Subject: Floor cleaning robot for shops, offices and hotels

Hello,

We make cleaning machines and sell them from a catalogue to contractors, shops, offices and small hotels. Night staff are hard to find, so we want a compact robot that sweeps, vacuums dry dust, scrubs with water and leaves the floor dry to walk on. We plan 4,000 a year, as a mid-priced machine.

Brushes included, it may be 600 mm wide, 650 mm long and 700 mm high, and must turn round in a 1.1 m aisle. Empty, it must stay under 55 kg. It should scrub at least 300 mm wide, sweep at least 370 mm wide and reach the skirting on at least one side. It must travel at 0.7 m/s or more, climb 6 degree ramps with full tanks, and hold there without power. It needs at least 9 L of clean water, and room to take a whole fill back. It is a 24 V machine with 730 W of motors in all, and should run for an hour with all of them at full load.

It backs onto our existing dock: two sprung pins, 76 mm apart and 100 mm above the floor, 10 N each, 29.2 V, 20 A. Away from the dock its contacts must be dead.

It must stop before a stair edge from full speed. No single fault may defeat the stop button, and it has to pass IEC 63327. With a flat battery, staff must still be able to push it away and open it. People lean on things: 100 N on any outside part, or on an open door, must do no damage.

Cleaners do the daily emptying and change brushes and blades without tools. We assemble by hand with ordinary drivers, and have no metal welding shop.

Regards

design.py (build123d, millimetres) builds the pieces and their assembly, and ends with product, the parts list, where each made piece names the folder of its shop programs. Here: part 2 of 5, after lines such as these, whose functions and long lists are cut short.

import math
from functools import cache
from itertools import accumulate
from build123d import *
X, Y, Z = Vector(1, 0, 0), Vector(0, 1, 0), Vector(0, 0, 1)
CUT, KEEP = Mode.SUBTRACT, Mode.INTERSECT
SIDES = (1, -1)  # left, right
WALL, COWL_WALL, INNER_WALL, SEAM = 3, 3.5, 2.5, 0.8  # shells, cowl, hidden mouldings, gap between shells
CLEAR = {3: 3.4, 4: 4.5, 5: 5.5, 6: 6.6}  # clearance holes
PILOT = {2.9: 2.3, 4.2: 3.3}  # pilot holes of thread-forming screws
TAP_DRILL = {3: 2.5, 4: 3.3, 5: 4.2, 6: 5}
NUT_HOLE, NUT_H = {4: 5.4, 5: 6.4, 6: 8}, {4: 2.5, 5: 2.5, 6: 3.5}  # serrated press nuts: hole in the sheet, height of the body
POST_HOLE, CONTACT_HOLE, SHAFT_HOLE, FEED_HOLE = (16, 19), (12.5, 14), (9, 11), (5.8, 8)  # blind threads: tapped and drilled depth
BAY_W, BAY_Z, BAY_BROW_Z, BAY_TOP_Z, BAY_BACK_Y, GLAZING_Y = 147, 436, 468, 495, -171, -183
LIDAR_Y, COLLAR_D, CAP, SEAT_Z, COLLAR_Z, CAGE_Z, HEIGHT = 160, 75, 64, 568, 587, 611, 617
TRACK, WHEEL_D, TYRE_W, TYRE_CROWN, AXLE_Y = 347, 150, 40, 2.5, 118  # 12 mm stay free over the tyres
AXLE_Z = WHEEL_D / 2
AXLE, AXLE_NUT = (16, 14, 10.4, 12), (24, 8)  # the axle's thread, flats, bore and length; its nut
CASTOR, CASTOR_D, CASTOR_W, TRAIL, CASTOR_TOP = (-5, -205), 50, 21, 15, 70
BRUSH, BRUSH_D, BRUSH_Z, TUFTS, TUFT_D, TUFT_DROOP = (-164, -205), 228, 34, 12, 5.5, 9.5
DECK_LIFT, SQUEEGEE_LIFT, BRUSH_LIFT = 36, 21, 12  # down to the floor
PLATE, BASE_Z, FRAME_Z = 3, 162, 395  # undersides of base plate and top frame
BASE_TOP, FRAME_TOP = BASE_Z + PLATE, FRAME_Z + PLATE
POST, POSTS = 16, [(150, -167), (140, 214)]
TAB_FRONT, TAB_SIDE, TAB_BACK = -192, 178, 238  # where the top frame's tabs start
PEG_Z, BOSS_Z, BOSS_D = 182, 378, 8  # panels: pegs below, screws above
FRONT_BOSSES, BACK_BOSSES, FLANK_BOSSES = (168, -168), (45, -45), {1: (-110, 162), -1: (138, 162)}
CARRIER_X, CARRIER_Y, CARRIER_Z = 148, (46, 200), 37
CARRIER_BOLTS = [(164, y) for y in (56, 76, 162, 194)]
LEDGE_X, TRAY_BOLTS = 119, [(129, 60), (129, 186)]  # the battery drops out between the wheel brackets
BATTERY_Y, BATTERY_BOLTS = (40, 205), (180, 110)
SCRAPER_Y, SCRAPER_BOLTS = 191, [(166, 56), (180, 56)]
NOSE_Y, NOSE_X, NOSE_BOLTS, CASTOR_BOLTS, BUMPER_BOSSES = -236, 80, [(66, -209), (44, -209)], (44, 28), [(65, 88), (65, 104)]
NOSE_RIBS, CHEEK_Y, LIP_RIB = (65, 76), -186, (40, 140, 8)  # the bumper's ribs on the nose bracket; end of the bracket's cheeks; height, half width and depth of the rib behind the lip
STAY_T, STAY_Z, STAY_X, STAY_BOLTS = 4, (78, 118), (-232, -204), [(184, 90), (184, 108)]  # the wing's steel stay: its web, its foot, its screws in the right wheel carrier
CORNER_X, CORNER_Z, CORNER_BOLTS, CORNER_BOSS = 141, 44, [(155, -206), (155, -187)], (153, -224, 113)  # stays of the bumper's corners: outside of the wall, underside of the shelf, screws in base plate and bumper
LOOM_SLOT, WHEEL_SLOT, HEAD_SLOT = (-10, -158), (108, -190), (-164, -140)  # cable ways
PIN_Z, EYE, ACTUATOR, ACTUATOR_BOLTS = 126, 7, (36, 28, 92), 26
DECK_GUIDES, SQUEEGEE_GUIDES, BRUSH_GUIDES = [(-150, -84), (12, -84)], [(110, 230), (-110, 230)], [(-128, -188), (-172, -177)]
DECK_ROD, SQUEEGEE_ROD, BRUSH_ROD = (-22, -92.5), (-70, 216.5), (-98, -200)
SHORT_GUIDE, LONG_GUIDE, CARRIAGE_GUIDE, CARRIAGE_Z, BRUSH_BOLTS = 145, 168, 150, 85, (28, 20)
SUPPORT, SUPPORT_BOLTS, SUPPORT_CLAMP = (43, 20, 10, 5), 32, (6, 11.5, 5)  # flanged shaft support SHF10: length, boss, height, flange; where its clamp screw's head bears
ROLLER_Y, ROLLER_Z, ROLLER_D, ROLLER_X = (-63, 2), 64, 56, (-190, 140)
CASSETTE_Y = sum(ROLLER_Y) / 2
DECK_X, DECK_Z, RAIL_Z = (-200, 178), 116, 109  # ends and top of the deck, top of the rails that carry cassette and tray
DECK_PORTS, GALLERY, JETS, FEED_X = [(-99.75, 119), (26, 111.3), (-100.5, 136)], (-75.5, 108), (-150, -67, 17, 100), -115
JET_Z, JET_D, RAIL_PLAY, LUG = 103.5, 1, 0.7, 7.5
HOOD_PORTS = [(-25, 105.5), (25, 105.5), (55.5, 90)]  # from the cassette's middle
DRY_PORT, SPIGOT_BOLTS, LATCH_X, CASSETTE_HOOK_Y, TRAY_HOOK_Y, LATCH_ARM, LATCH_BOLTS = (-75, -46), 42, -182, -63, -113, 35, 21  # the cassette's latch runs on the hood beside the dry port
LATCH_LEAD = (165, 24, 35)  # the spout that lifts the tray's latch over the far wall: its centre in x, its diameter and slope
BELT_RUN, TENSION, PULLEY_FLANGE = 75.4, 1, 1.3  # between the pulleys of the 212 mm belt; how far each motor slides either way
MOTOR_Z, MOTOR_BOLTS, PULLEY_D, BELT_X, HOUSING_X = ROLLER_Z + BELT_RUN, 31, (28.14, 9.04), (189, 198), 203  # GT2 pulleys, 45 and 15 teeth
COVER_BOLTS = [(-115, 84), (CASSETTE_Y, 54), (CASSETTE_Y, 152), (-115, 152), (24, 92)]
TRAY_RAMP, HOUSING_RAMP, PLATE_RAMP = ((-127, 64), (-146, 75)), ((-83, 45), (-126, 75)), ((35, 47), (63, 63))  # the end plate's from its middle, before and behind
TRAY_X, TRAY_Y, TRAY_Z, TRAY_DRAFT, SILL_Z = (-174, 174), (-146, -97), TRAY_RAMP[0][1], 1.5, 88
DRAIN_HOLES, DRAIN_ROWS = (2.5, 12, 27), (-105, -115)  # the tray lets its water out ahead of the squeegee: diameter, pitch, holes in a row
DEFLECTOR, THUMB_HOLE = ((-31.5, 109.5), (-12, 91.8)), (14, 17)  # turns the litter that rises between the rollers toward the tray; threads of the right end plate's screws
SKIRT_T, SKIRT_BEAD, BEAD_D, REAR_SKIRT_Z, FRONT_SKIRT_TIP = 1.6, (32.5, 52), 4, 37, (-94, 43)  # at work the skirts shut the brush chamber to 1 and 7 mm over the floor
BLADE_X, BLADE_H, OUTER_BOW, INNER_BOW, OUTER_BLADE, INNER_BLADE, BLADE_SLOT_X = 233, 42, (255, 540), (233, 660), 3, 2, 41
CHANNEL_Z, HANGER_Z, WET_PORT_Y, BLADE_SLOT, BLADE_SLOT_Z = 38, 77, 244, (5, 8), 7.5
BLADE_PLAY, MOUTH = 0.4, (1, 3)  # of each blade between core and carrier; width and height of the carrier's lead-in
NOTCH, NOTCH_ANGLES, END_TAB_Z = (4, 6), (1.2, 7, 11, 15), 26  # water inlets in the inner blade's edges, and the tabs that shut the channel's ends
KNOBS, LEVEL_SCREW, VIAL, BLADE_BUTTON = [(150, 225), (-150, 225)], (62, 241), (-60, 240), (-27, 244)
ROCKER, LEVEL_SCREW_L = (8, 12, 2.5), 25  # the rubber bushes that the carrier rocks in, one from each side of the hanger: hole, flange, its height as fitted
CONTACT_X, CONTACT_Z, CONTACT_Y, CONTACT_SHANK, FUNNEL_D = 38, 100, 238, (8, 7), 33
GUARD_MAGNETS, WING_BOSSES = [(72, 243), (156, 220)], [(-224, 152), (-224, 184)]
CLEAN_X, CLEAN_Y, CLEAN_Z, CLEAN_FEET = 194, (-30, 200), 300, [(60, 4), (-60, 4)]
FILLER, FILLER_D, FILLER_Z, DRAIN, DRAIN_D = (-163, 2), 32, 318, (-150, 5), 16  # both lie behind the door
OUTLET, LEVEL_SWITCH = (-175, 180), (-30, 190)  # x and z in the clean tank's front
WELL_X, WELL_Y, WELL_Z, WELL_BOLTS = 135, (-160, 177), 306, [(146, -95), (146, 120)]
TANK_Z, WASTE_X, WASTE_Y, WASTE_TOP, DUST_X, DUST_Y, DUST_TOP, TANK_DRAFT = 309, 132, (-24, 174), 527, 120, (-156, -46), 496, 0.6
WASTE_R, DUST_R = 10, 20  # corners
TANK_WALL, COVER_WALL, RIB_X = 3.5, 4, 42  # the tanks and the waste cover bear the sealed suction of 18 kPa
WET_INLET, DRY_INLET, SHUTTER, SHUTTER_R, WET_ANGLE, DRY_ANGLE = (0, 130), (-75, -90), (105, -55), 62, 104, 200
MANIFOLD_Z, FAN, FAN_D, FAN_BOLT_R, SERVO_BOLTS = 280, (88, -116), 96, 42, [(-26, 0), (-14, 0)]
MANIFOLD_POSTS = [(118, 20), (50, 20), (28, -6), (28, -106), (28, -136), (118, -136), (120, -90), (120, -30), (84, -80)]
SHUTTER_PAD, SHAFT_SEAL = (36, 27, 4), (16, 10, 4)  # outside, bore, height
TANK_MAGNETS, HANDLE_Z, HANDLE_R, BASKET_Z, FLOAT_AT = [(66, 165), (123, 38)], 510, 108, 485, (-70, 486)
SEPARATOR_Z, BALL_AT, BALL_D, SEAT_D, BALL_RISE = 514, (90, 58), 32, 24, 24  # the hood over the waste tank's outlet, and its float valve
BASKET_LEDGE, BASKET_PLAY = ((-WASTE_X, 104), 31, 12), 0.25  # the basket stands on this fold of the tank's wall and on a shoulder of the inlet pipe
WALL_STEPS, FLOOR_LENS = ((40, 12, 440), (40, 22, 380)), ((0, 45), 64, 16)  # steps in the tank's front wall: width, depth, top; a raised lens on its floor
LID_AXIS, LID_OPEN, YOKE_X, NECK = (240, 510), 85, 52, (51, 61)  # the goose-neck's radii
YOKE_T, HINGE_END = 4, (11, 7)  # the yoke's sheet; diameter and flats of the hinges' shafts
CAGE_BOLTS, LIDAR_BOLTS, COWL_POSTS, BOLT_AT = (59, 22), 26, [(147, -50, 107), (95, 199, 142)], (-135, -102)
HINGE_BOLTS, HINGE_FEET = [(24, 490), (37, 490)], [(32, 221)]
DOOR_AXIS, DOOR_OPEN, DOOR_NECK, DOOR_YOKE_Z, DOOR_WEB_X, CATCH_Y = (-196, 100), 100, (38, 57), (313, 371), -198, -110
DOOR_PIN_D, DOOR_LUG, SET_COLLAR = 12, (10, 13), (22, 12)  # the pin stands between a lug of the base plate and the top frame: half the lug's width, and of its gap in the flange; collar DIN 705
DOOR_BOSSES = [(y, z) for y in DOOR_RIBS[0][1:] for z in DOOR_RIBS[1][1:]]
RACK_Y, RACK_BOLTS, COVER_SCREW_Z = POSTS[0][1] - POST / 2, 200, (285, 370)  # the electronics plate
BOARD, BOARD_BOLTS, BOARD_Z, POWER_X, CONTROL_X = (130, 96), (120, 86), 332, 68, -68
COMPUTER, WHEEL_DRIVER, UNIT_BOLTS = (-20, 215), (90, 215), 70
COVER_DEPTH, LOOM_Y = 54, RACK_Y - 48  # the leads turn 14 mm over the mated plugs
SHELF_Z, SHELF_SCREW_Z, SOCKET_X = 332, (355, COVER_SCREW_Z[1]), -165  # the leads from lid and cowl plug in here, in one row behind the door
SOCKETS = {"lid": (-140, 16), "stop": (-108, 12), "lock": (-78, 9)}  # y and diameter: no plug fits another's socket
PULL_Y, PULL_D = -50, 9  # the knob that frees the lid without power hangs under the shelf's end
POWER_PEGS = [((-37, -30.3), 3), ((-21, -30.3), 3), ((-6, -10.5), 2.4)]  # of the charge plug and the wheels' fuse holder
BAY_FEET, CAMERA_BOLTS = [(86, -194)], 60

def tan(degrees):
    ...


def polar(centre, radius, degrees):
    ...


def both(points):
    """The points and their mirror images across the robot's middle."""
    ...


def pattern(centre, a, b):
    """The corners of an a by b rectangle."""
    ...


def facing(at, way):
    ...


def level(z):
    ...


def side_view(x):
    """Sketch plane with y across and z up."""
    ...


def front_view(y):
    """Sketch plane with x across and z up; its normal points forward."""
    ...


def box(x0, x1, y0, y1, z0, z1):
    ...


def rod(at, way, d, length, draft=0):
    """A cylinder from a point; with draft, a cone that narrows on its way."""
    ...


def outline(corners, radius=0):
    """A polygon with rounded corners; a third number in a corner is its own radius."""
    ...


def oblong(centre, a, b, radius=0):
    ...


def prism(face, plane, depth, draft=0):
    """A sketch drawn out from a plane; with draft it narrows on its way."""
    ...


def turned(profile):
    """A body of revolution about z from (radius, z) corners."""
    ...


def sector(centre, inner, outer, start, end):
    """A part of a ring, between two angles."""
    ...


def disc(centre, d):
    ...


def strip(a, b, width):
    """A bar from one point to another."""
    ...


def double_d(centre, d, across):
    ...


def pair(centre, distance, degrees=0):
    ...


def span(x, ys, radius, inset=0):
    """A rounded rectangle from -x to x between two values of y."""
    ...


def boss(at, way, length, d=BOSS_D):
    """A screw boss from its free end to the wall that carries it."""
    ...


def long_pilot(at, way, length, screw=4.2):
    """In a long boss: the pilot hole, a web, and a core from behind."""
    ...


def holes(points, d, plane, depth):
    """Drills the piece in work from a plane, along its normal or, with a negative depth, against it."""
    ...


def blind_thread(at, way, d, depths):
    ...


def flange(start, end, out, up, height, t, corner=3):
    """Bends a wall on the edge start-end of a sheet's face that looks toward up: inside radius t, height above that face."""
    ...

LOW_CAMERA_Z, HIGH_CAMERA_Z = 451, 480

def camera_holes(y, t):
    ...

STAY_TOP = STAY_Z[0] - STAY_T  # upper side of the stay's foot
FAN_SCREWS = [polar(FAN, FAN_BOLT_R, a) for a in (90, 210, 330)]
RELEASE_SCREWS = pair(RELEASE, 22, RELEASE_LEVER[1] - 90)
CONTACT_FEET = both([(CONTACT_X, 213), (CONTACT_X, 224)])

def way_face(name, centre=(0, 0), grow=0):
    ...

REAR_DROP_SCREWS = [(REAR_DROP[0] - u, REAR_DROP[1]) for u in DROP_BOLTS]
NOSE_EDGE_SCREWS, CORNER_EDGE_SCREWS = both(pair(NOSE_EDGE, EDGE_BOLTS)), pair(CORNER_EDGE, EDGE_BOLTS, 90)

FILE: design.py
def make_wheel_carrier(side):
    """A wall for one wheel: two feet outward under the base plate, a ledge inward for the battery tray."""
    ledge, inner = CARRIER_Z + 2 * PLATE, CARRIER_X - PLATE
    with BuildPart() as carrier:
        add(box(side * LEDGE_X, side * (inner - PLATE), *CARRIER_Y, ledge - PLATE, ledge))
        flange(*((side * (inner - PLATE), y, ledge) for y in CARRIER_Y), X * side, Z, BASE_Z - 2 * PLATE - ledge, PLATE, 0)
        for ends in ((CARRIER_Y[0], 86), (152, CARRIER_Y[1])):
            flange(*((side * CARRIER_X, y, BASE_Z - 2 * PLATE) for y in ends), Z, X * side, 26, PLATE)
        add(prism(double_d((AXLE_Y, AXLE_Z), AXLE[0] + 0.3, AXLE[1] + 0.3), side_view(side * inner), side * PLATE), mode=CUT)
        holes(SCRAPER_BOLTS, NUT_HOLE[4], side_view(side * inner), side * PLATE)
        holes(REAR_DROP_SCREWS, 3, side_view(side * inner), side * PLATE)
        if side < 0:
            holes(STAY_BOLTS, NUT_HOLE[5], side_view(-inner), -PLATE)
        holes([(side * x, y) for x, y in TRAY_BOLTS], NUT_HOLE[6], level(ledge), -PLATE)
        holes([(side * x, y) for x, y in CARRIER_BOLTS], CLEAR[5], level(BASE_Z), -PLATE)
    return carrier.part


def make_left_wheel_carrier():
    return make_wheel_carrier(1)


def make_right_wheel_carrier():
    return make_wheel_carrier(-1)


def make_battery_tray():
    """Also the tie between the two wheel carriers."""
    with BuildPart() as tray:
        add(prism(span(TRAY_BOLTS[0][0] + 9, BATTERY_Y, 6), level(CARRIER_Z), PLATE))
        holes(pattern((0, sum(BATTERY_Y) / 2), *BATTERY_BOLTS) + both(TRAY_BOLTS), CLEAR[6], level(CARRIER_Z), PLATE)
    return tray.part


def make_scraper(side):
    """Wipes the tyre, and shows as a wedge on both sides of it."""
    x, (low, high) = side * (CARRIER_X + 2), (36, 49)
    blade = [(154, high), (154, low - 2), (140, low - 2, 2), (140, 27, 2), (154, 21), (193, 21), (207, 27, 2), (207, low + 4, 3), (195, high, 3)]
    with BuildPart() as scraper:
        add(prism(outline([(158, 46, 3), (172, low), (SCRAPER_Y - 2, low), (SCRAPER_Y - 2, high), (SCRAPER_Y - 4, high + 4), (SCRAPER_Y - 4, 63, 3), (158, 63, 3)]), side_view(x), -side * 2))
        flange((x, SCRAPER_Y - 2, low), (x, SCRAPER_Y - 2, high), Y, X * side, 4, 2, 0)
        add(prism(outline([(side * u, *rest) for u, *rest in blade]), front_view(SCRAPER_Y), -2))
        holes(SCRAPER_BOLTS, CLEAR[4], side_view(x), -side * 2)
    return scraper.part


def make_left_scraper():
    return make_scraper(1)


def make_right_scraper():
    return make_scraper(-1)


def make_wing_stay():
    """Reaches round the back of the right wheel, and forward under the wing."""
    tab, web, (low, high) = PLATE - CARRIER_X, CARRIER_Y[1] + STAY_T, STAY_Z
    with BuildPart() as stay:
        add(prism(outline([(tab - STAY_T, low), (tab - STAY_T, high), (STAY_X[0], high, 8), (STAY_X[0], low), (STAY_X[1], low)]), front_view(web), -STAY_T))
        flange((tab - STAY_T, web, low), (tab - STAY_T, web, high), X, -Y, 34, STAY_T, 6)
        flange((STAY_X[0], web, low), (STAY_X[1], web, low), -Z, -Y, web - WING_BOSSES[0][1] + 10, STAY_T, 6)
        holes(STAY_BOLTS, CLEAR[5], side_view(tab), STAY_T)
        holes(WING_BOSSES, 4, level(STAY_TOP), -STAY_T)
    return stay.part


def make_nose_bracket():
    face, low, high = NOSE_Y + PLATE, CASTOR_TOP + 2 * PLATE, BASE_Z - 2 * PLATE
    cheek = outline([(face + 8, low + 6), (face + 18, low + 6, 3), (CHEEK_Y, high - 16, 6), (CHEEK_Y, BASE_Z, 3), (face + 12, BASE_Z, 3), (face + 12, high - 6), (face + 8, high - 6)])
    with BuildPart() as nose:
        add(box(-NOSE_X, NOSE_X, NOSE_Y, face, low, high))
        flange((-NOSE_X, face, low), (NOSE_X, face, low), -Z, Y, 56, PLATE, 8)
        flange((-NOSE_X, face, high), (NOSE_X, face, high), Z, Y, 35, PLATE, 6)
        for side in SIDES:  # the cheeks prop the face against the base plate
            flange((side * NOSE_X, face, low + 6), (side * NOSE_X, face, high - 6), X * side, Y, 8, PLATE, 0)
            add(prism(cheek, side_view(side * (NOSE_X + PLATE)), side * PLATE))
        holes(both(BUMPER_BOSSES), CLEAR[4], front_view(face), PLATE)
        holes(NOSE_EDGE_SCREWS, 3, front_view(face), PLATE)
        holes(pattern(CASTOR, *CASTOR_BOLTS), CLEAR[5], level(CASTOR_TOP), PLATE)
        holes(both(NOSE_BOLTS), NUT_HOLE[5], level(BASE_Z), -PLATE)
        holes([p for p in pattern(CASTOR, *CASTOR_BOLTS) if p[1] < CASTOR[1]], 8, level(BASE_Z), -PLATE)  # for the driver
        holes([(0, 115)], 16, front_view(face), PLATE)
    return nose.part


def make_corner_stay(side):
    """Hangs under the base plate. Its shelf lies behind the lip round the bumper's corner, its heel props it against the plate, and the leg on its foot is screwed to the bumper."""
    x, low, high, (boss_x, boss_y, boss_z) = side * CORNER_X, CORNER_Z + 2 * STAY_T, BASE_Z - 2 * STAY_T, CORNER_BOSS
    finger, foot, root = (-252, -223), (boss_y + 2 * STAY_T, CORNER_BOLTS[1][1] + 8), CORNER_X + STAY_T + 1
    wall = [(finger[0], low), (finger[1], low), (finger[1], 94, 4), (-198, 94, 10), (-159, 134, 8), (-159, BASE_Z, 2), (foot[1] + 5, BASE_Z, 2), (foot[1] + 5, high), (foot[0], high), (finger[0], 82, 10)]
    shelf = [(root, finger[0]), (root + 1, -254.5), (193, -241, 60), (207, -188, 150), (211, -160, 2), (182, -160, 6), (182, finger[1], 3), (root, finger[1])]
    with BuildPart() as stay:
        add(prism(outline(wall), side_view(x), -side * STAY_T))
        flange(*((x, y, high) for y in foot), Z, X * side, CORNER_BOLTS[0][0] + 8 - CORNER_X, STAY_T, 0)
        flange(*((side * (boss_x + u), foot[0], BASE_Z - STAY_T) for u in (-6, 6)), -Y, -Z, BASE_Z - STAY_T - boss_z + 7, STAY_T, 4)
        flange(*((x, y, low) for y in finger), -Z, X * side, root - CORNER_X, STAY_T, 0)
        add(prism(outline([(side * u, *rest) for u, *rest in shelf]), level(CORNER_Z), STAY_T))
        holes([(side * u, y) for u, y in CORNER_BOLTS], NUT_HOLE[5], level(BASE_Z), -STAY_T)
        holes([(side * boss_x, boss_z)], CLEAR[4], front_view(boss_y), -STAY_T)
        holes([(side * u, y) for u, y in CORNER_EDGE_SCREWS], 3, level(CORNER_Z), STAY_T)
    return stay.part


def make_left_corner_stay():
    return make_corner_stay(1)


def make_right_corner_stay():
    return make_corner_stay(-1)


RACK_SCREW_Z = (RACK_BOLTS, *COVER_SCREW_Z)
CROSS_HOLE_Z = (*RACK_SCREW_Z, SHELF_SCREW_Z[0])


def make_post(length=FRAME_Z - BASE_TOP, top_thread=6, cross_holes=()):
    with BuildPart() as post:
        with BuildSketch():
            Rectangle(POST, POST)
        extrude(amount=length)
        blind_thread((0, 0, 0), Z, 6, POST_HOLE)
        blind_thread((0, 0, length), -Z, top_thread, POST_HOLE)
        for z in cross_holes:
            holes([(0, z - BASE_TOP)], 4, front_view(POST / 2), POST)
    return post.part


def make_front_post():
    return make_post(cross_holes=CROSS_HOLE_Z)


def make_back_post():
    return make_post()


def make_front_cowl_post():
    return make_post(COWL_POSTS[0][2], 5)


def make_back_cowl_post():
    return make_post(COWL_POSTS[1][2], 5)


def make_top_frame():
    front = [(132, -208, 8), (150, TAB_FRONT, 4), (160, TAB_FRONT), (176, TAB_FRONT), (TAB_SIDE, -186), (TAB_SIDE, -125), (TAB_SIDE, -95)]
    back = [(TAB_SIDE, 128), (TAB_SIDE, 172), (TAB_SIDE - 2, 182, 6), (152, 226, 10), (90, TAB_BACK, 10), (60, TAB_BACK)]
    lug = [(TAB_SIDE, 56, 6), (203, 68, 6), (203, 110, 6), (TAB_SIDE, 122, 3)]  # holds the door pin's upper end
    height = FRAME_Z - BOSS_Z + 8
    with BuildPart() as frame:
        add(prism(outline(front + back + [(-c[0], *c[1:]) for c in (front + lug + back)[::-1]]), level(FRAME_Z), PLATE))
        add(prism(span(WELL_X, WELL_Y, 14, -3.5), level(FRAME_Z), PLATE), mode=CUT)
        flange((-60, TAB_BACK, FRAME_Z), (60, TAB_BACK, FRAME_Z), Y, -Z, height, PLATE)
        holes([(x, BOSS_Z) for x in BACK_BOSSES], CLEAR[4], front_view(TAB_BACK), -10)
        for side in SIDES:
            flange((side * 160, TAB_FRONT, FRAME_Z), (side * 176, TAB_FRONT, FRAME_Z), -Y, -Z, height, PLATE)
            for ends in ((-125, -95), (128, 172)):
                flange(*((side * TAB_SIDE, y, FRAME_Z) for y in ends), X * side, -Z, height, PLATE)
            holes([(y, BOSS_Z) for y in FLANK_BOSSES[side]], CLEAR[4], side_view(side * TAB_SIDE), side * 10)
        holes([(x, BOSS_Z) for x in FRONT_BOSSES], CLEAR[4], front_view(TAB_FRONT), 10)
        holes([(CATCH_Y, BOSS_Z)], NUT_HOLE[4], side_view(-TAB_SIDE), -10)
        for points, d in ((both(POSTS), CLEAR[6]), ([DOOR_AXIS], CLEAR[6]), ([p[:2] for p in both(COWL_POSTS)], CLEAR[6]), (both(BAY_FEET + HINGE_FEET + WELL_BOLTS), NUT_HOLE[4])):
            holes(points, d, level(FRAME_Z), PLATE)
        add(prism(way_face("Head", HEAD_SLOT), level(FRAME_Z), PLATE), mode=CUT)
    return frame.part


BOARD_SCREWS = [p for x in (POWER_X, CONTROL_X) for p in pattern((x, BOARD_Z), *BOARD_BOLTS)]
RACK_UNIT_SCREWS = pair(COMPUTER, UNIT_BOLTS) + pair(WHEEL_DRIVER, UNIT_BOLTS)
RACK_WINDOW_Z, SOCKETS_Z = 273, 236  # cable ways to the boards and to the computer


def make_rack():
    face = front_view(RACK_Y)
    with BuildPart() as rack:
        add(prism(oblong((0, 284), 2 * POSTS[0][0] + POST, 212, 5), face, 2))
        holes(both([(POSTS[0][0], z) for z in RACK_SCREW_Z]) + RACK_UNIT_SCREWS, CLEAR[4], face, 2)
        holes(BOARD_SCREWS, 4.2, face, 2)
        add([prism(way_face("Window", (x, RACK_WINDOW_Z)), face, 2) for x in (POWER_X, CONTROL_X)], mode=CUT)
        add(prism(oblong((COMPUTER[0], SOCKETS_Z), 84, 16, 7), face, 2), mode=CUT)
    return rack.part


def splash_tub(inset):
    """Its front corners are cut off for the curve of the front panel."""
    x, y = 124 - 0.4 * inset, RACK_Y - 2 - COVER_DEPTH + inset
    corners = [prism(outline([(side * (x - 2), y - 2), (side * (x + 30), y + 30), (side * (x + 30), y - 2)]), level(250), 150) for side in SIDES]
    return prism(oblong((0, 324), 283 - 2 * inset, 128 - 2 * inset, 8 - inset), front_view(RACK_Y - 2), COVER_DEPTH - inset, 1.5) - corners


def cable_notch():
    return prism(outline([(-112, RACK_Y), (-110, LOOM_Y - 4, 4), (110, LOOM_Y - 4, 4), (112, RACK_Y)]), level(250), 20)


def make_splash_cover():
    face = front_view(RACK_Y - 2)
    with BuildPart() as cover:
        add([splash_tub(0), prism(oblong((0, 324), 2 * POSTS[0][0] + POST, 132, 8), face, 2)])
        add(splash_tub(2), mode=CUT)
        add(cable_notch(), mode=CUT)
        holes(both([(POSTS[0][0], z) for z in COVER_SCREW_Z]), CLEAR[4], face, 2)
    return cover.part


def make_socket_shelf():
    """On the back of the right front post."""
    (x, y), low, high = POSTS[0], SHELF_Z + PLATE, SHELF_SCREW_Z[1] + 7
    face, back, edge = front_view(y + POST / 2), y + POST / 2 + PLATE, 2 * SOCKET_X + x
    with BuildPart() as shelf:
        add(prism(outline([(edge, low), (-x, low), (-x, low + 6, 2), (8 - x, low + 6, 3), (8 - x, high, 3), (-8 - x, high, 3), (-8 - x, low + 14, 3), (edge, low + 14, 3)]), face, -PLATE))
        flange((edge, back, low), (-x, back, low), -Z, Y, PULL_Y + 12 - back, PLATE)
        holes([(-x, z) for z in SHELF_SCREW_Z], CLEAR[4], face, -PLATE)
        for place, d in (*SOCKETS.values(), (PULL_Y, PULL_D)):
            holes([(SOCKET_X, place)], d, level(SHELF_Z), -PLATE)
    return shelf.part


def make_board(pegs=()):
    with BuildPart() as board:
        with BuildSketch():
            RectangleRounded(*BOARD, 3)
            with GridLocations(*BOARD_BOLTS, 2, 2):
                Circle(1.6, mode=CUT)
            for peg in pegs:
                add(disc(*peg), mode=CUT)
        extrude(amount=1.6)
    return board.part


def make_power_board():
    return make_board(POWER_PEGS)


def make_control_board():
    return make_board()


def make_bay_bracket():
    top, wall = FRAME_TOP + 2, BAY_BACK_Y + INNER_WALL
    with BuildPart() as bracket:
        add(prism(outline([(-95, wall - 2), (-95, -203, 4), (95, -203, 4), (95, wall - 2)]), level(FRAME_TOP), 2))
        flange((-42, wall - 2, top), (42, wall - 2, top), Y, Z, HIGH_CAMERA_Z + 10 - top, 2)
        holes(both(BAY_FEET), CLEAR[4], level(FRAME_TOP), 2)
        camera_holes(wall, 2)
    return bracket.part


HINGE_FACE_Y = LID_AXIS[0] - 4


def make_hinge_bracket():
    top, wall = FRAME_TOP + PLATE, HINGE_FACE_Y - PLATE
    with BuildPart() as bracket:
        add(prism(outline([(-45, wall - PLATE), (-45, 212, 4), (45, 212, 4), (45, wall - PLATE)]), level(FRAME_TOP), PLATE))
        flange((-45, wall - PLATE, top), (45, wall - PLATE, top), Y, Z, 499 - top, PLATE)
        holes(both(HINGE_FEET), CLEAR[4], level(FRAME_TOP), PLATE)
        holes(both(HINGE_BOLTS), CLEAR[4], front_view(HINGE_FACE_Y), PLATE)
    return bracket.part


def goose_neck(centre, radii, start, end, hub, spoke):
    """An arc from start to end (degrees), a spoke near its end, and the hub."""
    return [sector(centre, *radii, start, end), Pos(*centre) * Rot(0, 0, end - math.copysign(8, end - start)) * oblong((radii[0] / 2 + 1, 0), radii[0] + 2, spoke), disc(centre, hub)]


def make_lid_yoke():
    under, edge = SEAT_Z - WALL - YOKE_T, YOKE_X - 2 * YOKE_T
    with BuildPart() as yoke:
        add(prism(outline([(-edge, 214), (-edge, 182), (-36, 134, 8), (36, 134, 8), (edge, 182), (edge, 214)]), level(under), YOKE_T))
        for side in SIDES:
            arm = side_view(side * YOKE_X)
            flange((side * edge, 184, under), (side * edge, 214, under), X * side, -Z, 5, YOKE_T, 0)
            root = outline([(184, under - 5), (214, under - 5), (214, 554), polar(LID_AXIS, NECK[0] + 1, 130), polar(LID_AXIS, NECK[1] - 1, 160), (184, 545)])
            add([prism(face, arm, -side * YOKE_T) for face in (root, *goose_neck(LID_AXIS, NECK, 130, 208, 18, 14))])
            add(prism(double_d(LID_AXIS, *(size + 0.2 for size in HINGE_END)), arm, -side * YOKE_T), mode=CUT)
        holes(pattern((0, LIDAR_Y), *CAGE_BOLTS), 3, level(under), YOKE_T)
        add(prism(oblong((0, LIDAR_Y), LIDAR_BOLTS + 10, 12, 5), level(under), YOKE_T), mode=CUT)
    return yoke.part

def make_door_yoke():
    low, high, inner = *DOOR_YOKE_Z, DOOR_WEB_X + YOKE_T
    bend, foot, head = (40, 58), low + 2 * YOKE_T, high - 2 * YOKE_T
    front = DOOR_BOSSES[0][0] - 8
    with BuildPart() as yoke:
        add(prism(outline([(front, foot, 6), (bend[1], foot), (bend[1], head), (front, head, 6)]), side_view(DOOR_WEB_X), YOKE_T))
        for z, way in ((low, -1), (high, 1)):
            flange(*((inner, y, z - way * 2 * YOKE_T) for y in bend), Z * way, X, 5, YOKE_T, 0)
            root = outline([(inner + 5, bend[0]), polar(DOOR_AXIS, DOOR_NECK[1] - 1, -50), polar(DOOR_AXIS, DOOR_NECK[0] + 1, -72), (inner + 5, bend[1])])
            add([prism(face, level(z), -way * YOKE_T) for face in (root, *goose_neck(DOOR_AXIS, DOOR_NECK, -76, 8.5, 21, 16))])
            holes([DOOR_AXIS], DOOR_SLEEVE[0], level(z), -way * YOKE_T)
        holes(DOOR_BOSSES, CLEAR[4], side_view(DOOR_WEB_X), YOKE_T)
    return yoke.part


def make_door_pin():
    with BuildPart() as pin:
        with BuildSketch():
            Circle(DOOR_PIN_D / 2)
        extrude(amount=FRAME_Z - BASE_TOP)
        blind_thread((0, 0, 0), Z, 6, POST_HOLE)
        blind_thread((0, 0, FRAME_Z - BASE_TOP), -Z, 6, POST_HOLE)
    return pin.part


DOOR_SLEEVE = (DOOR_PIN_D + 0.2, 16, FRAME_Z - DOOR_YOKE_Z[1] - 0.4)  # bore, outside, length


def make_door_sleeve():
    with BuildPart() as sleeve:
        with BuildSketch():
            Circle(DOOR_SLEEVE[1] / 2)
            Circle(DOOR_SLEEVE[0] / 2, mode=CUT)
        extrude(amount=DOOR_SLEEVE[2])
    return sleeve.part


def make_contact_bracket():
    """About its contact's centre line, with the base plate's underside at z = 0."""
    with BuildPart() as bracket:
        add(prism(outline([(-12, CONTACT_Y - 4), (-12, 206, 3), (12, 206, 3), (12, CONTACT_Y - 4)]), level(0), -2))
        flange((-12, CONTACT_Y - 4, -2), (12, CONTACT_Y - 4, -2), Y, -Z, BASE_Z - CONTACT_Z + 10, 2, 8)
        holes([(0, y) for _, y in CONTACT_FEET[::2]], CLEAR[4], level(0), -2)
        holes([(0, CONTACT_Z - BASE_Z)], CONTACT_SHANK[0] + 3.2, front_view(CONTACT_Y), 2)
    return bracket.part


# The shank passes both insulators, so that the screw clamps the lead's lug on brass.
CONTACT_PIP = (6, 0.6)  # in the middle of its face: diameter, height
CONTACT = [(0, 0), (CONTACT_SHANK[0] / 2 - 0.3, 0), (CONTACT_SHANK[0] / 2, 0.3), (CONTACT_SHANK[0] / 2, CONTACT_SHANK[1]), (12, CONTACT_SHANK[1]), (12, 17), (11, 18),
           (CONTACT_PIP[0] / 2, 18), (CONTACT_PIP[0] / 2, 18 + CONTACT_PIP[1]), (0, 18 + CONTACT_PIP[1])]


def make_contact():
    with BuildPart() as contact:
        with BuildSketch(Plane.XZ):
            Polygon(*CONTACT, align=None)
        revolve(axis=Axis.Z)
        blind_thread((0, 0, 0), Z, 5, CONTACT_HOLE)
    return contact.part


# ---------------------------------------------------------------- brush deck and cassette

def deck_face():
    """The extruded section: rails for tray and cassette below, the lifting rib above, a water gallery and three screw ports."""
    top, under, foot, rib = DECK_Z, RAIL_Z + 2.5 + RAIL_PLAY, RAIL_Z - 2.5, DECK_ROD[1] - EYE / 2
    corners = [(-154.5, top), (-154.5, foot), (-147, foot), (-147, RAIL_Z), (-151.7, RAIL_Z), (-151.7, under + 0.2), (-90.3, under + 0.2), (-90.3, RAIL_Z), (-96, RAIL_Z), (-96, foot),
               (-80.5, foot), (-80, JET_Z), (-71, JET_Z), (-70.5, foot), (-65, foot), (-65, RAIL_Z), (-70.5, RAIL_Z), (-70.5, under), (22.1, under), (22.1, RAIL_Z), (18, RAIL_Z), (18, foot),
               (30, foot), (30, top), (rib, top), (rib, 140), (-105, 140), (-105, 133), (rib - LUG, 131), (rib - LUG, top)]
    return (outline(corners) - [disc(p, PILOT[4.2]) for p in DECK_PORTS] - disc(GALLERY, TAP_DRILL[5])).face()


SUPPORT_SCREWS = [p for at in DECK_GUIDES for p in pair(at, SUPPORT_BOLTS)]
HOOKS = [(LATCH_X, CASSETTE_HOOK_Y), (LATCH_X, TRAY_HOOK_Y)]
LATCH_SCREWS = pair((LATCH_X, CASSETTE_HOOK_Y + LATCH_ARM - 5), LATCH_BOLTS) + pair((LATCH_X, TRAY_HOOK_Y - LATCH_ARM + 5), LATCH_BOLTS)


def make_deck():
    top = level(DECK_Z)
    with BuildPart() as deck:
        add(prism(deck_face(), side_view(DECK_X[0]), DECK_X[1] - DECK_X[0]))
        holes(SUPPORT_SCREWS, 5, top, -10)
        holes([DRY_PORT], 25, top, -5)
        holes(HOOKS, 8, top, -5)
        holes(LATCH_SCREWS + pair(DRY_PORT, SPIGOT_BOLTS), 3, top, -5)
        blind_thread((FEED_X, GALLERY[0], DECK_Z), -Z, 5, FEED_HOLE)
        holes([(x, GALLERY[0]) for x in JETS], JET_D, level(JET_Z), 4)
        holes([(DECK_ROD[0], PIN_Z)], 5, front_view(DECK_ROD[1] - EYE / 2), LUG)
        for x, way in zip(DECK_X, SIDES):
            holes([GALLERY], 5, side_view(x), way * 8)
    return deck.part


def hood_section():
    under, top, front, back = RAIL_Z, RAIL_Z + 2.5, -70.5 + RAIL_PLAY, 22.1 - RAIL_PLAY
    corners = [(front, under), (11, under), (31.2, 84), (31.2, SKIRT_BEAD[1]), (33.5, SKIRT_BEAD[1]), (33.5, 85), (14.1, under), (back, under), (back, top), (front, top)]
    return corners, [(CASSETTE_Y + y, z) for y, z in HOOD_PORTS]


def hood_face():
    """Roof and back, three screw ports, the deflector, and a keyhole for the skirt's bead."""
    corners, ports = hood_section()
    solid = outline(corners) + [*(disc(p, 8) for p in ports), strip(*DEFLECTOR, 2), disc(SKIRT_BEAD, BEAD_D + 4.4)]
    return (solid - [*(disc(p, TAP_DRILL[4]) for p in ports), disc(SKIRT_BEAD, BEAD_D + 0.4), oblong((SKIRT_BEAD[0], SKIRT_BEAD[1] - 3), SKIRT_T + 0.6, 6)]).face()


HOOD_X = (ROLLER_X[0] - 1, ROLLER_X[1] + 1)


def make_hood():
    with BuildPart() as hood:
        add(prism(hood_face(), side_view(HOOD_X[0]), HOOD_X[1] - HOOD_X[0]))
        holes([DRY_PORT], 25, level(RAIL_Z + 3), -13)
        holes([(LATCH_X, CASSETTE_HOOK_Y)], 8, level(RAIL_Z + 3), -3)
        holes(hood_section()[1], 4, side_view(HOOD_X[0]), THUMB_HOLE[0])
    return hood.part


def rear_skirt_face():
    y, z = SKIRT_BEAD
    return (disc(SKIRT_BEAD, BEAD_D) + oblong((y, (z + REAR_SKIRT_Z) / 2), SKIRT_T, z - REAR_SKIRT_Z)).face()


def make_rear_skirt():
    with BuildPart() as skirt:
        add(prism(rear_skirt_face(), side_view(HOOD_X[0]), HOOD_X[1] - HOOD_X[0]))
    return skirt.part


def make_end_plate():
    """Lies flat: x across the cassette, y up from the floor; the roller side is z = 0."""
    seats = [(y - CASSETTE_Y, ROLLER_Z) for y in ROLLER_Y]
    edge = [(*PLATE_RAMP[0], 20), (*PLATE_RAMP[1], 4), (PLATE_RAMP[1][0], 96, 4), (34, 103, 4), (29, 110.5, 2)]  # its shoulders lead the hood into the rails
    with BuildPart() as plate:
        add(prism(outline(edge + [(-x, z, r) for x, z, r in edge[::-1]]), level(0), PLATE))
        add([rod((*p, 0), Z, 27.5, 9, 1) for p in seats])
        add(prism(oblong((0, 76), 2.8, 36, 1), level(0), 17, 0.6))  # finger grip
        holes(seats, 22.1, level(0), 7)  # seats of bearings 608, with room for adhesive
        holes(seats, 17, level(0), 9)
        holes(both(HOOD_PORTS[1:]), CLEAR[4], level(0), PLATE)
    return plate.part


def tray_tub(inset):
    ramp = Plane((0, *TRAY_RAMP[0]), x_dir=X, z_dir=X.cross(Vector(0, *TRAY_RAMP[0]) - Vector(0, *TRAY_RAMP[1]))).offset(inset)
    return prism(span(TRAY_X[1], TRAY_Y, 6, inset), level(RAIL_Z + 2.5), TRAY_Z + inset - RAIL_Z - 2.5, TRAY_DRAFT) - prism(oblong((0, 0), 400, 100), ramp, -30)


def tray_mouth():
    """Toward the front roller."""
    return prism(outline([(-164, SILL_Z, 3), (140, SILL_Z, 3), (142, 113), (-166, 113)]), front_view(-88), 16)


SKIRT_X = (HOOD_X[0] - PLATE, HOOD_X[1] + PLATE)


def tray_back(z):
    return TRAY_Y[1] - (RAIL_Z + 2.5 - z) * tan(TRAY_DRAFT)


def latch_lead(wall):
    """The latch's pin drops into the tray as this is drawn, and rides out again up a spout in the far wall; with wall, the plastic under it."""
    x, d, slope = LATCH_LEAD
    return rod((x, TRAY_HOOK_Y, RAIL_Z + 2.5), -Z, d + 2 * wall / math.sin(math.radians(slope)), 7, 90 - slope)


def make_tray():
    fin = oblong(((SKIRT_X[0] + TRAY_X[0] + 7) / 2, TRAY_Y[1] - 1.9), TRAY_X[0] + 7 - SKIRT_X[0], 3.8)  # carries the skirt on to the rollers' end
    with BuildPart() as tray:
        add([tray_tub(0), prism(fin, level(RAIL_Z + 2.5), TRAY_Z - RAIL_Z - 2.5, TRAY_DRAFT)])
        add(prism(outline([(-204, -151.7 + RAIL_PLAY, 4), (DECK_X[1] - 0.1, -151.7 + RAIL_PLAY, 2), (DECK_X[1] - 0.1, -90.3 - RAIL_PLAY, 2), (-204, -90.3 - RAIL_PLAY, 4)]), level(RAIL_Z), 2.5))
        add(latch_lead(1.8) & box(0, DECK_X[1], *TRAY_Y, TRAY_Z, RAIL_Z))
        add(tray_tub(1.8), mode=CUT)
        add([tray_mouth(), latch_lead(0)], mode=CUT)
        holes([HOOKS[1]], 8, level(RAIL_Z), 2.5)
        d, pitch, count = DRAIN_HOLES
        holes([((k - (count - 1) / 2) * pitch, y) for k in range(count) for y in DRAIN_ROWS], d, level(TRAY_Z), 2)
    return tray.part


def front_skirt_face():
    """Bonded on the tray's back; it trails, so that litter passes under it and cannot be flicked out again."""
    (y, z), top, knee = FRONT_SKIRT_TIP, SILL_Z - 2, TRAY_Z + 2
    return outline([(tray_back(top), top), (tray_back(knee), knee), (y - SKIRT_T / 2, z), (y + SKIRT_T / 2, z), (tray_back(knee) + SKIRT_T, knee + 0.3), (tray_back(top) + SKIRT_T, top)])


def make_front_skirt():
    with BuildPart() as skirt:
        add(prism(front_skirt_face(), side_view(SKIRT_X[0]), SKIRT_X[1] - SKIRT_X[0]))
    return skirt.part


def housing_outline(inset=0):
    foot, nose = HOUSING_RAMP
    face = outline([(*nose, 9), (*foot, 30), (33, foot[1], 22), (33, 161, 14), (nose[0], 161, 9)])
    return Face(face.outer_wire().offset_2d(-inset)) if inset else face


def make_drive_housing():
    wall, face = side_view(DECK_X[1]), side_view(DECK_X[1] + PLATE)
    shafts, motors = [(y, ROLLER_Z) for y in ROLLER_Y], [(y, MOTOR_Z) for y in ROLLER_Y]
    with BuildPart() as housing:
        add(prism(housing_outline(), wall, HOUSING_X - DECK_X[1], 0.7))
        add(prism(housing_outline(2.2), side_view(HOUSING_X), DECK_X[1] + PLATE - HOUSING_X, 0.7), mode=CUT)
        add([rod((DECK_X[1], *p), -X, 21.5, 15, 1) for p in shafts])
        add([boss((HOUSING_X, *p), -X, HOUSING_X - DECK_X[1] - 1, 6) for p in COVER_BOLTS])
        add(prism(oblong((CASSETTE_Y, 76), 14, 2.6, 1), wall, HOOD_X[1] + 17.1 - DECK_X[1], 0.6))  # stop of the cassette
        for plane, depth in ((face, -5.3), (side_view(DECK_X[1] - 15), 5)):
            holes(shafts, 16.1, plane, depth)  # seats of bearings 688, with room for adhesive; the spacer places the outer one
        holes(shafts, 14, face, -18)
        slots = [(m, 22.3) for m in motors] + [(p, CLEAR[3]) for m in motors for p in pattern(m, MOTOR_BOLTS, MOTOR_BOLTS)]
        add([prism(oblong(p, d, d + 2 * TENSION, d / 2), wall, PLATE) for p, d in slots], mode=CUT)  # the motors slide to tension the belts
        holes(DECK_PORTS, CLEAR[4], wall, PLATE)
        add([tool for p in COVER_BOLTS for tool in long_pilot((HOUSING_X, *p), -X, HOUSING_X - DECK_X[1], 2.9)], mode=CUT)
    return housing.part


def make_drive_cover():
    with BuildPart() as cover:
        add(prism(housing_outline(0.3), side_view(HOUSING_X), 1.5))
        holes(COVER_BOLTS, CLEAR[3], side_view(HOUSING_X), 1.5)
    return cover.part


SHAFT_X, SLOT, FLAT = 151, (5, 10), (3.5, 16)  # head of the drive shaft; its slot's width and depth; its flat's height and length
TONGUE, ROOF, CHISEL = SLOT[0] - 2 * RAIL_PLAY, 30, (2.6, 12)  # the tongue's thickness; slope of the roofs on the slot's two jaws; length and skew of the tongue's chisel edge
DRIVE_SHAFT = [(0, 0), (6.5, 0), (7, 0.5), (7, 11.5), (5.2, 11.5), (5.2, 12), (4, 12), (4, 46.3), (3.5, 46.8), (0, 46.8)]


def make_drive_shaft():
    length = DRIVE_SHAFT[-1][1]
    with BuildPart() as shaft:
        with BuildSketch(Plane.XZ):
            Polygon(*DRIVE_SHAFT, align=None)
        revolve(axis=Axis.Z)
        add([box(-8, 8, -SLOT[0] / 2, SLOT[0] / 2, 0, SLOT[1]), box(-5, 5, FLAT[0], 5, length - FLAT[1], length)], mode=CUT)
        add([prism(outline([(0, 0), (side * 8, 0), (side * 8, 8 * tan(ROOF))]), front_view(8), 16) for side in SIDES], mode=CUT)
        blind_thread((0, 0, length), -Z, 4, SHAFT_HOLE)
    return shaft.part


def make_spigot():
    with BuildPart() as spigot:
        add(prism(oblong((0, 0), SPIGOT_BOLTS + 10, 32, 10), level(0), 2.5))
        add(rod((0, 0, 0), Z, 29, 20, 1))
        add(rod((0, 0, 0), Z, 25, 20, 1), mode=CUT)
        holes(pair((0, 0), SPIGOT_BOLTS), CLEAR[3], level(0), 2.5)
    return spigot.part


GEARBOX_SCREWS = pattern((BRUSH[0] + 6, BRUSH[1]), *BRUSH_BOLTS)


def make_carriage():
    top, edge = CARRIAGE_Z + PLATE, BRUSH_ROD[0] + EYE / 2 - PLATE
    with BuildPart() as carriage:
        add(prism(outline([(-180, -222, 6), (edge, -222, 3), (edge, -210), (edge, -190), (edge, -186, 3), (-120, -178, 6), (-164, -168, 6), (-182, -168, 6)]), level(CARRIAGE_Z), PLATE))
        flange((edge, -210, top), (edge, -190, top), X, Z, PIN_Z + 9 - top, PLATE, 6)
        holes(GEARBOX_SCREWS, CLEAR[3], level(CARRIAGE_Z), PLATE)
        holes(BRUSH_GUIDES, NUT_HOLE[6], level(CARRIAGE_Z), PLATE)
        holes([(BRUSH_ROD[1], PIN_Z)], NUT_HOLE[5], side_view(edge), 10)
    return carriage.part


# ---------------------------------------------------------------- squeegee

BLADE_TOP, KNOB_Z = SQUEEGEE_LIFT + BLADE_H, HANGER_Z - ROCKER[2]


def bow(half, front=0, back=0):
    """The plan between the two blades, grown forward and backward."""
    arcs = []
    for (apex, radius), grow in ((INNER_BOW, -front), (OUTER_BOW, back)):
        end = apex - radius + math.sqrt((radius + grow) ** 2 - half ** 2)
        arcs.append([(-half, end), (0, apex + grow), (half, end)])
    near, far = arcs
    return Face(Wire([Edge.make_three_point_arc(*near), Edge.make_line(near[2], far[2]), Edge.make_three_point_arc(*far[::-1]), Edge.make_line(far[0], near[0])]))


def channel(half, front, back, top):
    return prism(bow(half, front, back), level(CHANNEL_Z), top - CHANNEL_Z, 0.7)


def make_squeegee_carrier():
    roof, front, back = BLADE_TOP + INNER_WALL, INNER_BLADE + BLADE_PLAY, OUTER_BLADE + BLADE_PLAY
    with BuildPart() as carrier:
        add(channel(BLADE_X - 5, front + INNER_WALL, back + INNER_WALL, roof))
        add(channel(BLADE_X, front, back, BLADE_TOP), mode=CUT)
        add(prism(bow(BLADE_X, front + MOUTH[0], back + MOUTH[0]), level(CHANNEL_Z), MOUTH[1] + 1, math.degrees(math.atan2(*MOUTH))), mode=CUT)
        add(rod((0, WET_PORT_Y, roof), Z, 29, 24, 1))
        add([rod((*p, roof), Z, 11.5, KNOB_Z - roof, 1) for p in KNOBS])
        add(rod((*VIAL, roof), Z, 14, HANGER_Z - roof, 1) - rod((*VIAL, roof), Z, 9.6, HANGER_Z - roof, -1))  # carries the bubble level through the hanger
        add(rod((0, WET_PORT_Y, BLADE_TOP), Z, 24.6, 27, 1), mode=CUT)
        holes(KNOBS, 6, level(KNOB_Z), -9)  # for brass inserts
        holes([BLADE_BUTTON], 6.95, level(BLADE_TOP), INNER_WALL)
    return carrier.part


PEG_ANGLES, PEG_SLOT = (-18, -12, -6, 6, 12, 18), (5, 8.4)  # the blades hang on pegs at half their height


def make_blade_core():
    """With its blades it slides freely into the carrier, and drops out when the button is pushed; the suction draws the blades against it."""
    with BuildPart() as core:
        add(channel(BLADE_X - 5, 0, 0, BLADE_TOP))
        add(channel(BLADE_X - 7, -2.3, -2.3, BLADE_TOP - INNER_WALL), mode=CUT)
        add([prism(end, level(CHANNEL_Z), END_TAB_Z - CHANNEL_Z, 1) for end in (bow(BLADE_X - 5, -0.3, -0.3) - bow(BLADE_X - 7, 1, 1)).faces()])
        add(prism(oblong((0, WET_PORT_Y), 30, 16, 7), level(BLADE_TOP), -INNER_WALL), mode=CUT)
        holes([BLADE_BUTTON], 5.2, level(BLADE_TOP), -INNER_WALL)
        for which, (near, far) in (("outer", (-1, OUTER_BLADE - 0.3)), ("inner", (0.3, INNER_BLADE + 1))):
            add([prism(oblong((0, (near + far) / 2), INNER_WALL, far - near), Plane((*on_blade(which, angle), CHANNEL_Z)).rotated((0, 0, -angle)), PEG_SLOT[1] - 0.4, 1) for angle in PEG_ANGLES])
    return core.part


def blade_arc(which):
    """Centre, inside radius, thickness and half angle of a blade."""
    (apex, radius), t = (OUTER_BOW, OUTER_BLADE) if which == "outer" else (INNER_BOW, INNER_BLADE)
    inside = radius if which == "outer" else radius - t
    return (0, apex - radius), inside, t, round(math.degrees(math.asin(BLADE_X / (inside + t))), 1)


def on_blade(which, angle):
    centre, inside, _, _ = blade_arc(which)
    return polar(centre, inside, 90 - angle)


def blade_slots(which):
    """Angle, height and sketch of each slot. The inner blade's notches and holes let water and air in, whichever edge is down."""
    inlet = round(math.degrees(BLADE_SLOT_X / INNER_BOW[1]), 1)
    inlets = [(side * inlet, z, oblong((0, 0), *BLADE_SLOT, 2.4)) for side in SIDES for z in (BLADE_SLOT_Z, BLADE_H - BLADE_SLOT_Z)]
    inlets += [(side * angle, z, oblong((0, 0), NOTCH[0], 2 * NOTCH[1], 1.5)) for angle in NOTCH_ANGLES for side in SIDES for z in (0, BLADE_H)]
    return [(angle, BLADE_H / 2, oblong((0, 0), *PEG_SLOT, 1)) for angle in PEG_ANGLES] + (inlets if which == "inner" else [])


def add_blade(which):
    centre, inside, t, half = blade_arc(which)
    add(prism(sector(centre, inside, inside + t, 90 - half, 90 + half), level(SQUEEGEE_LIFT), BLADE_H))
    add([prism(slot, facing((*on_blade(which, angle), SQUEEGEE_LIFT + z), polar((0, 0), 1, 90 - angle)).offset(-1), t + 2) for angle, z, slot in blade_slots(which)], mode=CUT)


def make_outer_blade():
    with BuildPart() as blade:
        add_blade("outer")
    return blade.part


def make_inner_blade():
    with BuildPart() as blade:
        add_blade("inner")
    return blade.part


def make_hanger():
    top, front = HANGER_Z + PLATE, SQUEEGEE_ROD[1] - EYE / 2 + PLATE
    edge = [(162, front, 5), (162, 233, 8), (110, 244, 20), (60, 253, 8), (38, 253, 4), (38, 232, 4), (16, 228, 4)]
    with BuildPart() as hanger:
        add(prism(outline(edge + [(-x, y, r) for x, y, r in edge[::-1]]), level(HANGER_Z), PLATE))
        flange((SQUEEGEE_ROD[0] - 10, front, top), (SQUEEGEE_ROD[0] + 10, front, top), -Y, Z, PIN_Z + 9 - top, PLATE, 6)
        holes(KNOBS, ROCKER[0], level(HANGER_Z), PLATE)
        holes(SQUEEGEE_GUIDES, 6.1, level(HANGER_Z), PLATE)
        holes([VIAL], 16.5, level(HANGER_Z), PLATE)
        holes([LEVEL_SCREW], NUT_HOLE[5], level(HANGER_Z), PLATE)
        holes([(SQUEEGEE_ROD[0], PIN_Z)], NUT_HOLE[5], front_view(front), 10)
    return hanger.part


# ---------------------------------------------------------------- tanks and air

WET_OUTLET, DRY_OUTLET = (tuple(round(v, 1) for v in polar(SHUTTER, SHUTTER_R, a)) for a in (WET_ANGLE, DRY_ANGLE))
PORTS = [WET_INLET, WET_OUTLET, DRY_INLET, DRY_OUTLET]
CLEAN_WALL = 3


def clean_body(inset=0):
    """The clean-water tank: a filler neck, a step for the manifold, grooves for the suction hose and the door pin, two feet."""
    x, (front, back), foot = CLEAN_X - inset, (CLEAN_Y[0] + inset, CLEAN_Y[1] - inset), 18.9 - inset
    plan = outline([(x, front, 12 - inset), (x, back, 68 - inset), (-x, back, 68 - inset), (-x, front, 12 - inset)])
    groove = outline([(230, 320), (100 - inset, 320), (100 - inset, 262 - 0.46 * inset), (192 - 0.38 * inset, 182 - inset), (230, 182 - inset)])
    steps = [box(6 - inset, 138 + inset, -80, 40 + inset, MANIFOLD_Z - 4 - inset, 320), prism(groove, side_view(-22 - inset), 44 + 2 * inset),
             box(-230, DOOR_AXIS[0] + 10 + inset, DOOR_AXIS[1] - 12 - inset, DOOR_AXIS[1] + 12 + inset, 140, 330)]
    steps = [step.fillet(radius + inset, step.edges()) for step, radius in zip(steps, (5, 6, 5))]
    top, wide, root = CLEAN_Z - inset, FILLER_D / 2 + 7 - inset, 1 + 0.6 * inset
    neck = turned([(0, top - 8), (wide + root + 1, top - 8), (wide + root + 1, top - 1), (wide, top + root), (wide - 0.5, FILLER_Z - inset, 4 - inset), (0, FILLER_Z - inset)])
    foot = turned([(0, inset - 6), (foot - 0.5, inset - 6, 4 - inset), (foot, inset, 1 + inset), (26, inset), (26, 8), (0, 8)])
    with BuildPart() as body:
        add(prism(plan, level(BASE_TOP + inset), CLEAN_Z - BASE_TOP - 2 * inset, 0.5))
        fillet(body.faces().filter_by(Plane.XY).edges(), 6 - inset)
        add(steps, mode=CUT)
        add([Pos(*FILLER) * neck, *(Pos(*p, BASE_TOP) * foot for p in CLEAN_FEET)])
        add([rod((*p, BASE_TOP - 1), Z, 19 + 2.8 * inset, 4.5 + inset, 40) for p in both(CARRIER_BOLTS[:3]) + RELEASE_SCREWS], mode=CUT)  # dimples over the press nuts
    return body.part


def on_clean_front(x, z):
    return facing((x, CLEAN_Y[0] + (z - BASE_TOP) * tan(0.5), z), (0, -1, tan(0.5)))


def make_clean_tank():
    with BuildPart() as tank:
        add(clean_body())
        add(clean_body(CLEAN_WALL), mode=CUT)
        holes([FILLER], FILLER_D, level(FILLER_Z), -6)
        holes([DRAIN], DRAIN_D, level(BASE_TOP), 6)
        for at in (OUTLET, LEVEL_SWITCH):
            holes([(0, 0)], 12, on_clean_front(*at), -6)
    return tank.part


def well_tub(inset):
    return prism(span(WELL_X, WELL_Y, 14, inset - INNER_WALL), level(FRAME_TOP + INNER_WALL), WELL_Z - INNER_WALL + inset - FRAME_TOP - INNER_WALL, 1)


PANEL_ACCESS = [((side * (WELL_X - 3), y, BOSS_Z), X * side) for side in SIDES for y in FLANK_BOSSES[side]] + [((x, WELL_Y[1] - 3, BOSS_Z), Y) for x in BACK_BOSSES]


def make_well(drilled=True):
    under = WELL_Z - INNER_WALL
    with BuildPart() as well:
        add(well_tub(0))
        add(prism(outline([(151, -166, 36), (151, 207, 42), (-151, 207, 42), (-151, -166, 36)]), level(FRAME_TOP), INNER_WALL))
        add(well_tub(INNER_WALL), mode=CUT)
        add([rod((*p, under), -Z, 29, 18, 1) for p in (WET_INLET, DRY_INLET)])  # hose spigots
        add([prism(oblong((x, y), 2, 60), level(WELL_Z), TANK_Z - WELL_Z) for x in (-112, 112) for y in (-100, 70, 135)])  # the tanks stand on these ribs
        waste, dust = (0.4 - (top - TANK_Z) * tan(TANK_DRAFT) for top in (WASTE_TOP, DUST_TOP))  # from each tank's rim to its locating ribs
        guides = [(x + gap, WELL_X - 1, y - 1, y + 1) for x, gap, ys in ((WASTE_X, waste, (60, 135)), (DUST_X, dust, (-75, -125))) for y in ys]
        guides += [(29, 31, *ys) for ys in ((WELL_Y[0] + 1, DUST_Y[0] - dust), (DUST_Y[1] + dust, WASTE_Y[0] - waste), (WASTE_Y[1] + waste, WELL_Y[1] - 1))]
        add([prism(oblong((side * (x0 + x1) / 2, (y0 + y1) / 2), x1 - x0, y1 - y0), level(WELL_Z), 12, 1) for x0, x1, y0, y1 in guides for side in SIDES])
        add([rod((*p, WELL_Z), -Z, 25, 21, 1) for p in PORTS], mode=CUT)
        holes(MANIFOLD_POSTS, CLEAR[3], level(WELL_Z), -INNER_WALL)
        holes(both(WELL_BOLTS), CLEAR[4], level(FRAME_TOP), INNER_WALL)
        add([prism(oblong(p[:2], POST + 1.6, POST + 1.6, 1), level(FRAME_TOP), INNER_WALL) for p in both(COWL_POSTS)], mode=CUT)  # the cowl's posts stand on the steel
        if drilled:
            add([rod(at, way, 10, 8) for at, way in PANEL_ACCESS], mode=CUT)  # a driver reaches the panels' screws from inside the well
    return well.part


MANIFOLD_TOP, SHUTTER_T = WELL_Z - INNER_WALL, 2
MANIFOLD_RIM = MANIFOLD_TOP - 2  # its posts stop the gasket's squeeze at a third
SHUTTER_Z = MANIFOLD_TOP - 0.75 * SHUTTER_PAD[2] - SHUTTER_T  # its pad is squeezed by a quarter
SERVO_SCREWS = [(SHUTTER[0] + x, SHUTTER[1] + y) for x, y in SERVO_BOLTS]


def manifold_plan(inset):
    return oblong((73, -58), 114 - 2 * inset, 180 - 2 * inset, 18 - inset)


def manifold_tub(inset):
    return prism(manifold_plan(inset), level(MANIFOLD_RIM), MANIFOLD_Z + inset - MANIFOLD_RIM, 1.5)


def make_manifold():
    floor, rail = MANIFOLD_Z + INNER_WALL, SHUTTER_R + 14
    with BuildPart() as manifold:
        add([manifold_tub(0), prism(manifold_plan(-2.5), level(MANIFOLD_RIM), -INNER_WALL)])
        add(manifold_tub(INNER_WALL), mode=CUT)
        # posts and ribs keep floor and well apart against the suction; the shutter's tip runs on the rail
        add([rod((*p, floor), Z, 6.6, MANIFOLD_TOP - floor, 0.6) for p in MANIFOLD_POSTS])
        add([prism(oblong((x, -58), 2, 164), level(floor), 8, 1) for x in (42, 64)])
        add(prism(sector(SHUTTER, rail, rail + 2.2, WET_ANGLE - 8, DRY_ANGLE + 8), level(floor), SHUTTER_Z - floor - 0.1, 1))
        add(rod((*SHUTTER, floor), Z, SHAFT_SEAL[0] + 4.4, SHAFT_SEAL[2] + 0.5, 1))
        add([pin for p in MANIFOLD_POSTS for pin in long_pilot((*p, MANIFOLD_TOP), -Z, MANIFOLD_TOP - MANIFOLD_Z, 2.9)], mode=CUT)
        holes([SHUTTER], SHAFT_SEAL[0], level(floor), 6)
        for points, d in (([FAN], 36), ([SHUTTER], SHAFT_SEAL[1] + 0.4), (SERVO_SCREWS, CLEAR[3])):
            holes(points, d, level(MANIFOLD_Z), INNER_WALL)
    return manifold.part


def make_manifold_gasket():
    with BuildPart() as gasket:
        add(prism(manifold_plan(-2.5), level(0), 3))
        add(prism(manifold_plan(INNER_WALL), level(0), 3), mode=CUT)
    return gasket.part


def make_shutter():
    with BuildPart() as shutter:
        with BuildSketch():
            Circle(9)
            with Locations((SHUTTER_R / 2, 0)):
                Rectangle(SHUTTER_R, 16)
            with Locations((SHUTTER_R, 0)):
                Circle(SHUTTER_PAD[0] / 2 + 0.5)
            add(double_d((0, 0), 6.2, 4.7), mode=CUT)
        extrude(amount=SHUTTER_T)
    return shutter.part


def make_shutter_pad():
    """Closed-cell foam with a face of PTFE film, which slides under the well's floor."""
    return make_ring(*SHUTTER_PAD)


def make_fan_casing():
    with BuildPart() as casing:
        with BuildSketch(Plane.XZ):
            Polygon((0, 0), (55, 0), (56, 56), (53.5, 56), (52.5, INNER_WALL), (0, INNER_WALL), align=None)
        revolve(axis=Axis.Z)
        add([prism(sector((0, 0), inner, inner + 5, a + 8, a + 52), level(0), INNER_WALL) for inner in (9, 17, 25) for a in range(0, 360, 60)], mode=CUT)  # exhaust grille
        holes([(x - FAN[0], y - FAN[1]) for x, y in FAN_SCREWS], CLEAR[4], level(0), INNER_WALL)
    return casing.part


FAN_Z = 182  # underside of the blower


def make_fan_sleeve():
    seat = FAN_Z - BASE_TOP - INNER_WALL
    with BuildPart() as sleeve:
        with BuildSketch(Plane.XZ):
            Polygon((47.6, 0), (52.8, 0), (53.7, 50), (FAN_D / 2 - 0.3, 50), (FAN_D / 2 - 0.3, seat), (41, seat), (41, seat - 5), (47.6, seat - 5), align=None)
        revolve(axis=Axis.Z)
    return sleeve.part


def make_ring(outside, bore, t):
    with BuildPart() as gasket:
        with BuildSketch():
            Circle(outside / 2)
            if bore:
                Circle(bore / 2, mode=CUT)
        extrude(amount=t)
    return gasket.part


def make_port_seal():
    return make_ring(44, 26, 4.5)


def make_fan_seal():
    return make_ring(56, 36, 6)


def make_muffler():
    return make_ring(74, 0, 10)


def pilasters(grow):
    """The waste tank's walls fold inward: four times to carry the cover's steel discs, and twice in front against the suction."""
    (back_x, back_y), (side_x, side_y) = TANK_MAGNETS
    folds = [(back_x, back_y + 8, 20, 32), (side_x + 8, side_y, 32, 20), (RIB_X, WASTE_Y[0], 12, 24)]
    return [oblong((x, y), a + 2 * grow, b + 2 * grow, 3 + grow) for x, y, a, b in both(folds)]

def waste_tub(inset):
    tub = prism(span(WASTE_X, WASTE_Y, WASTE_R, inset), level(WASTE_TOP), TANK_Z + inset - WASTE_TOP, TANK_DRAFT)
    low_folds = [(*BASKET_LEDGE, BASKET_Z), *(((0, WASTE_Y[0]), width, 2 * depth, top) for width, depth, top in WALL_STEPS)]
    folds = [(fold, WASTE_TOP - INNER_WALL) for fold in pilasters(inset)] + [(oblong(at, a + 2 * inset, b + 2 * inset, 3 + inset), top - TANK_WALL) for at, a, b, top in low_folds]
    return tub - [prism(fold, level(top + inset), TANK_Z - top - 7.5, -TANK_DRAFT) for fold, top in folds]


def standpipe(at, top, wall):
    """A pipe that rises from a tank's floor; with wall 0, its bore."""
    return rod((*at, TANK_Z), Z, 25 + 2 * wall + 2 * (top - TANK_Z) * tan(0.5), top - TANK_Z, 0.5)


HANDLE_Y, PIPE_TOP, DRY_PIPE_TOP = sum(WASTE_Y) / 2, 517, 362
WASTE_PIPES, FLOOR_RINGS = ((WET_INLET, PIPE_TOP), (WET_OUTLET, SEPARATOR_Z)), [(-62, 100), (66, 50)]
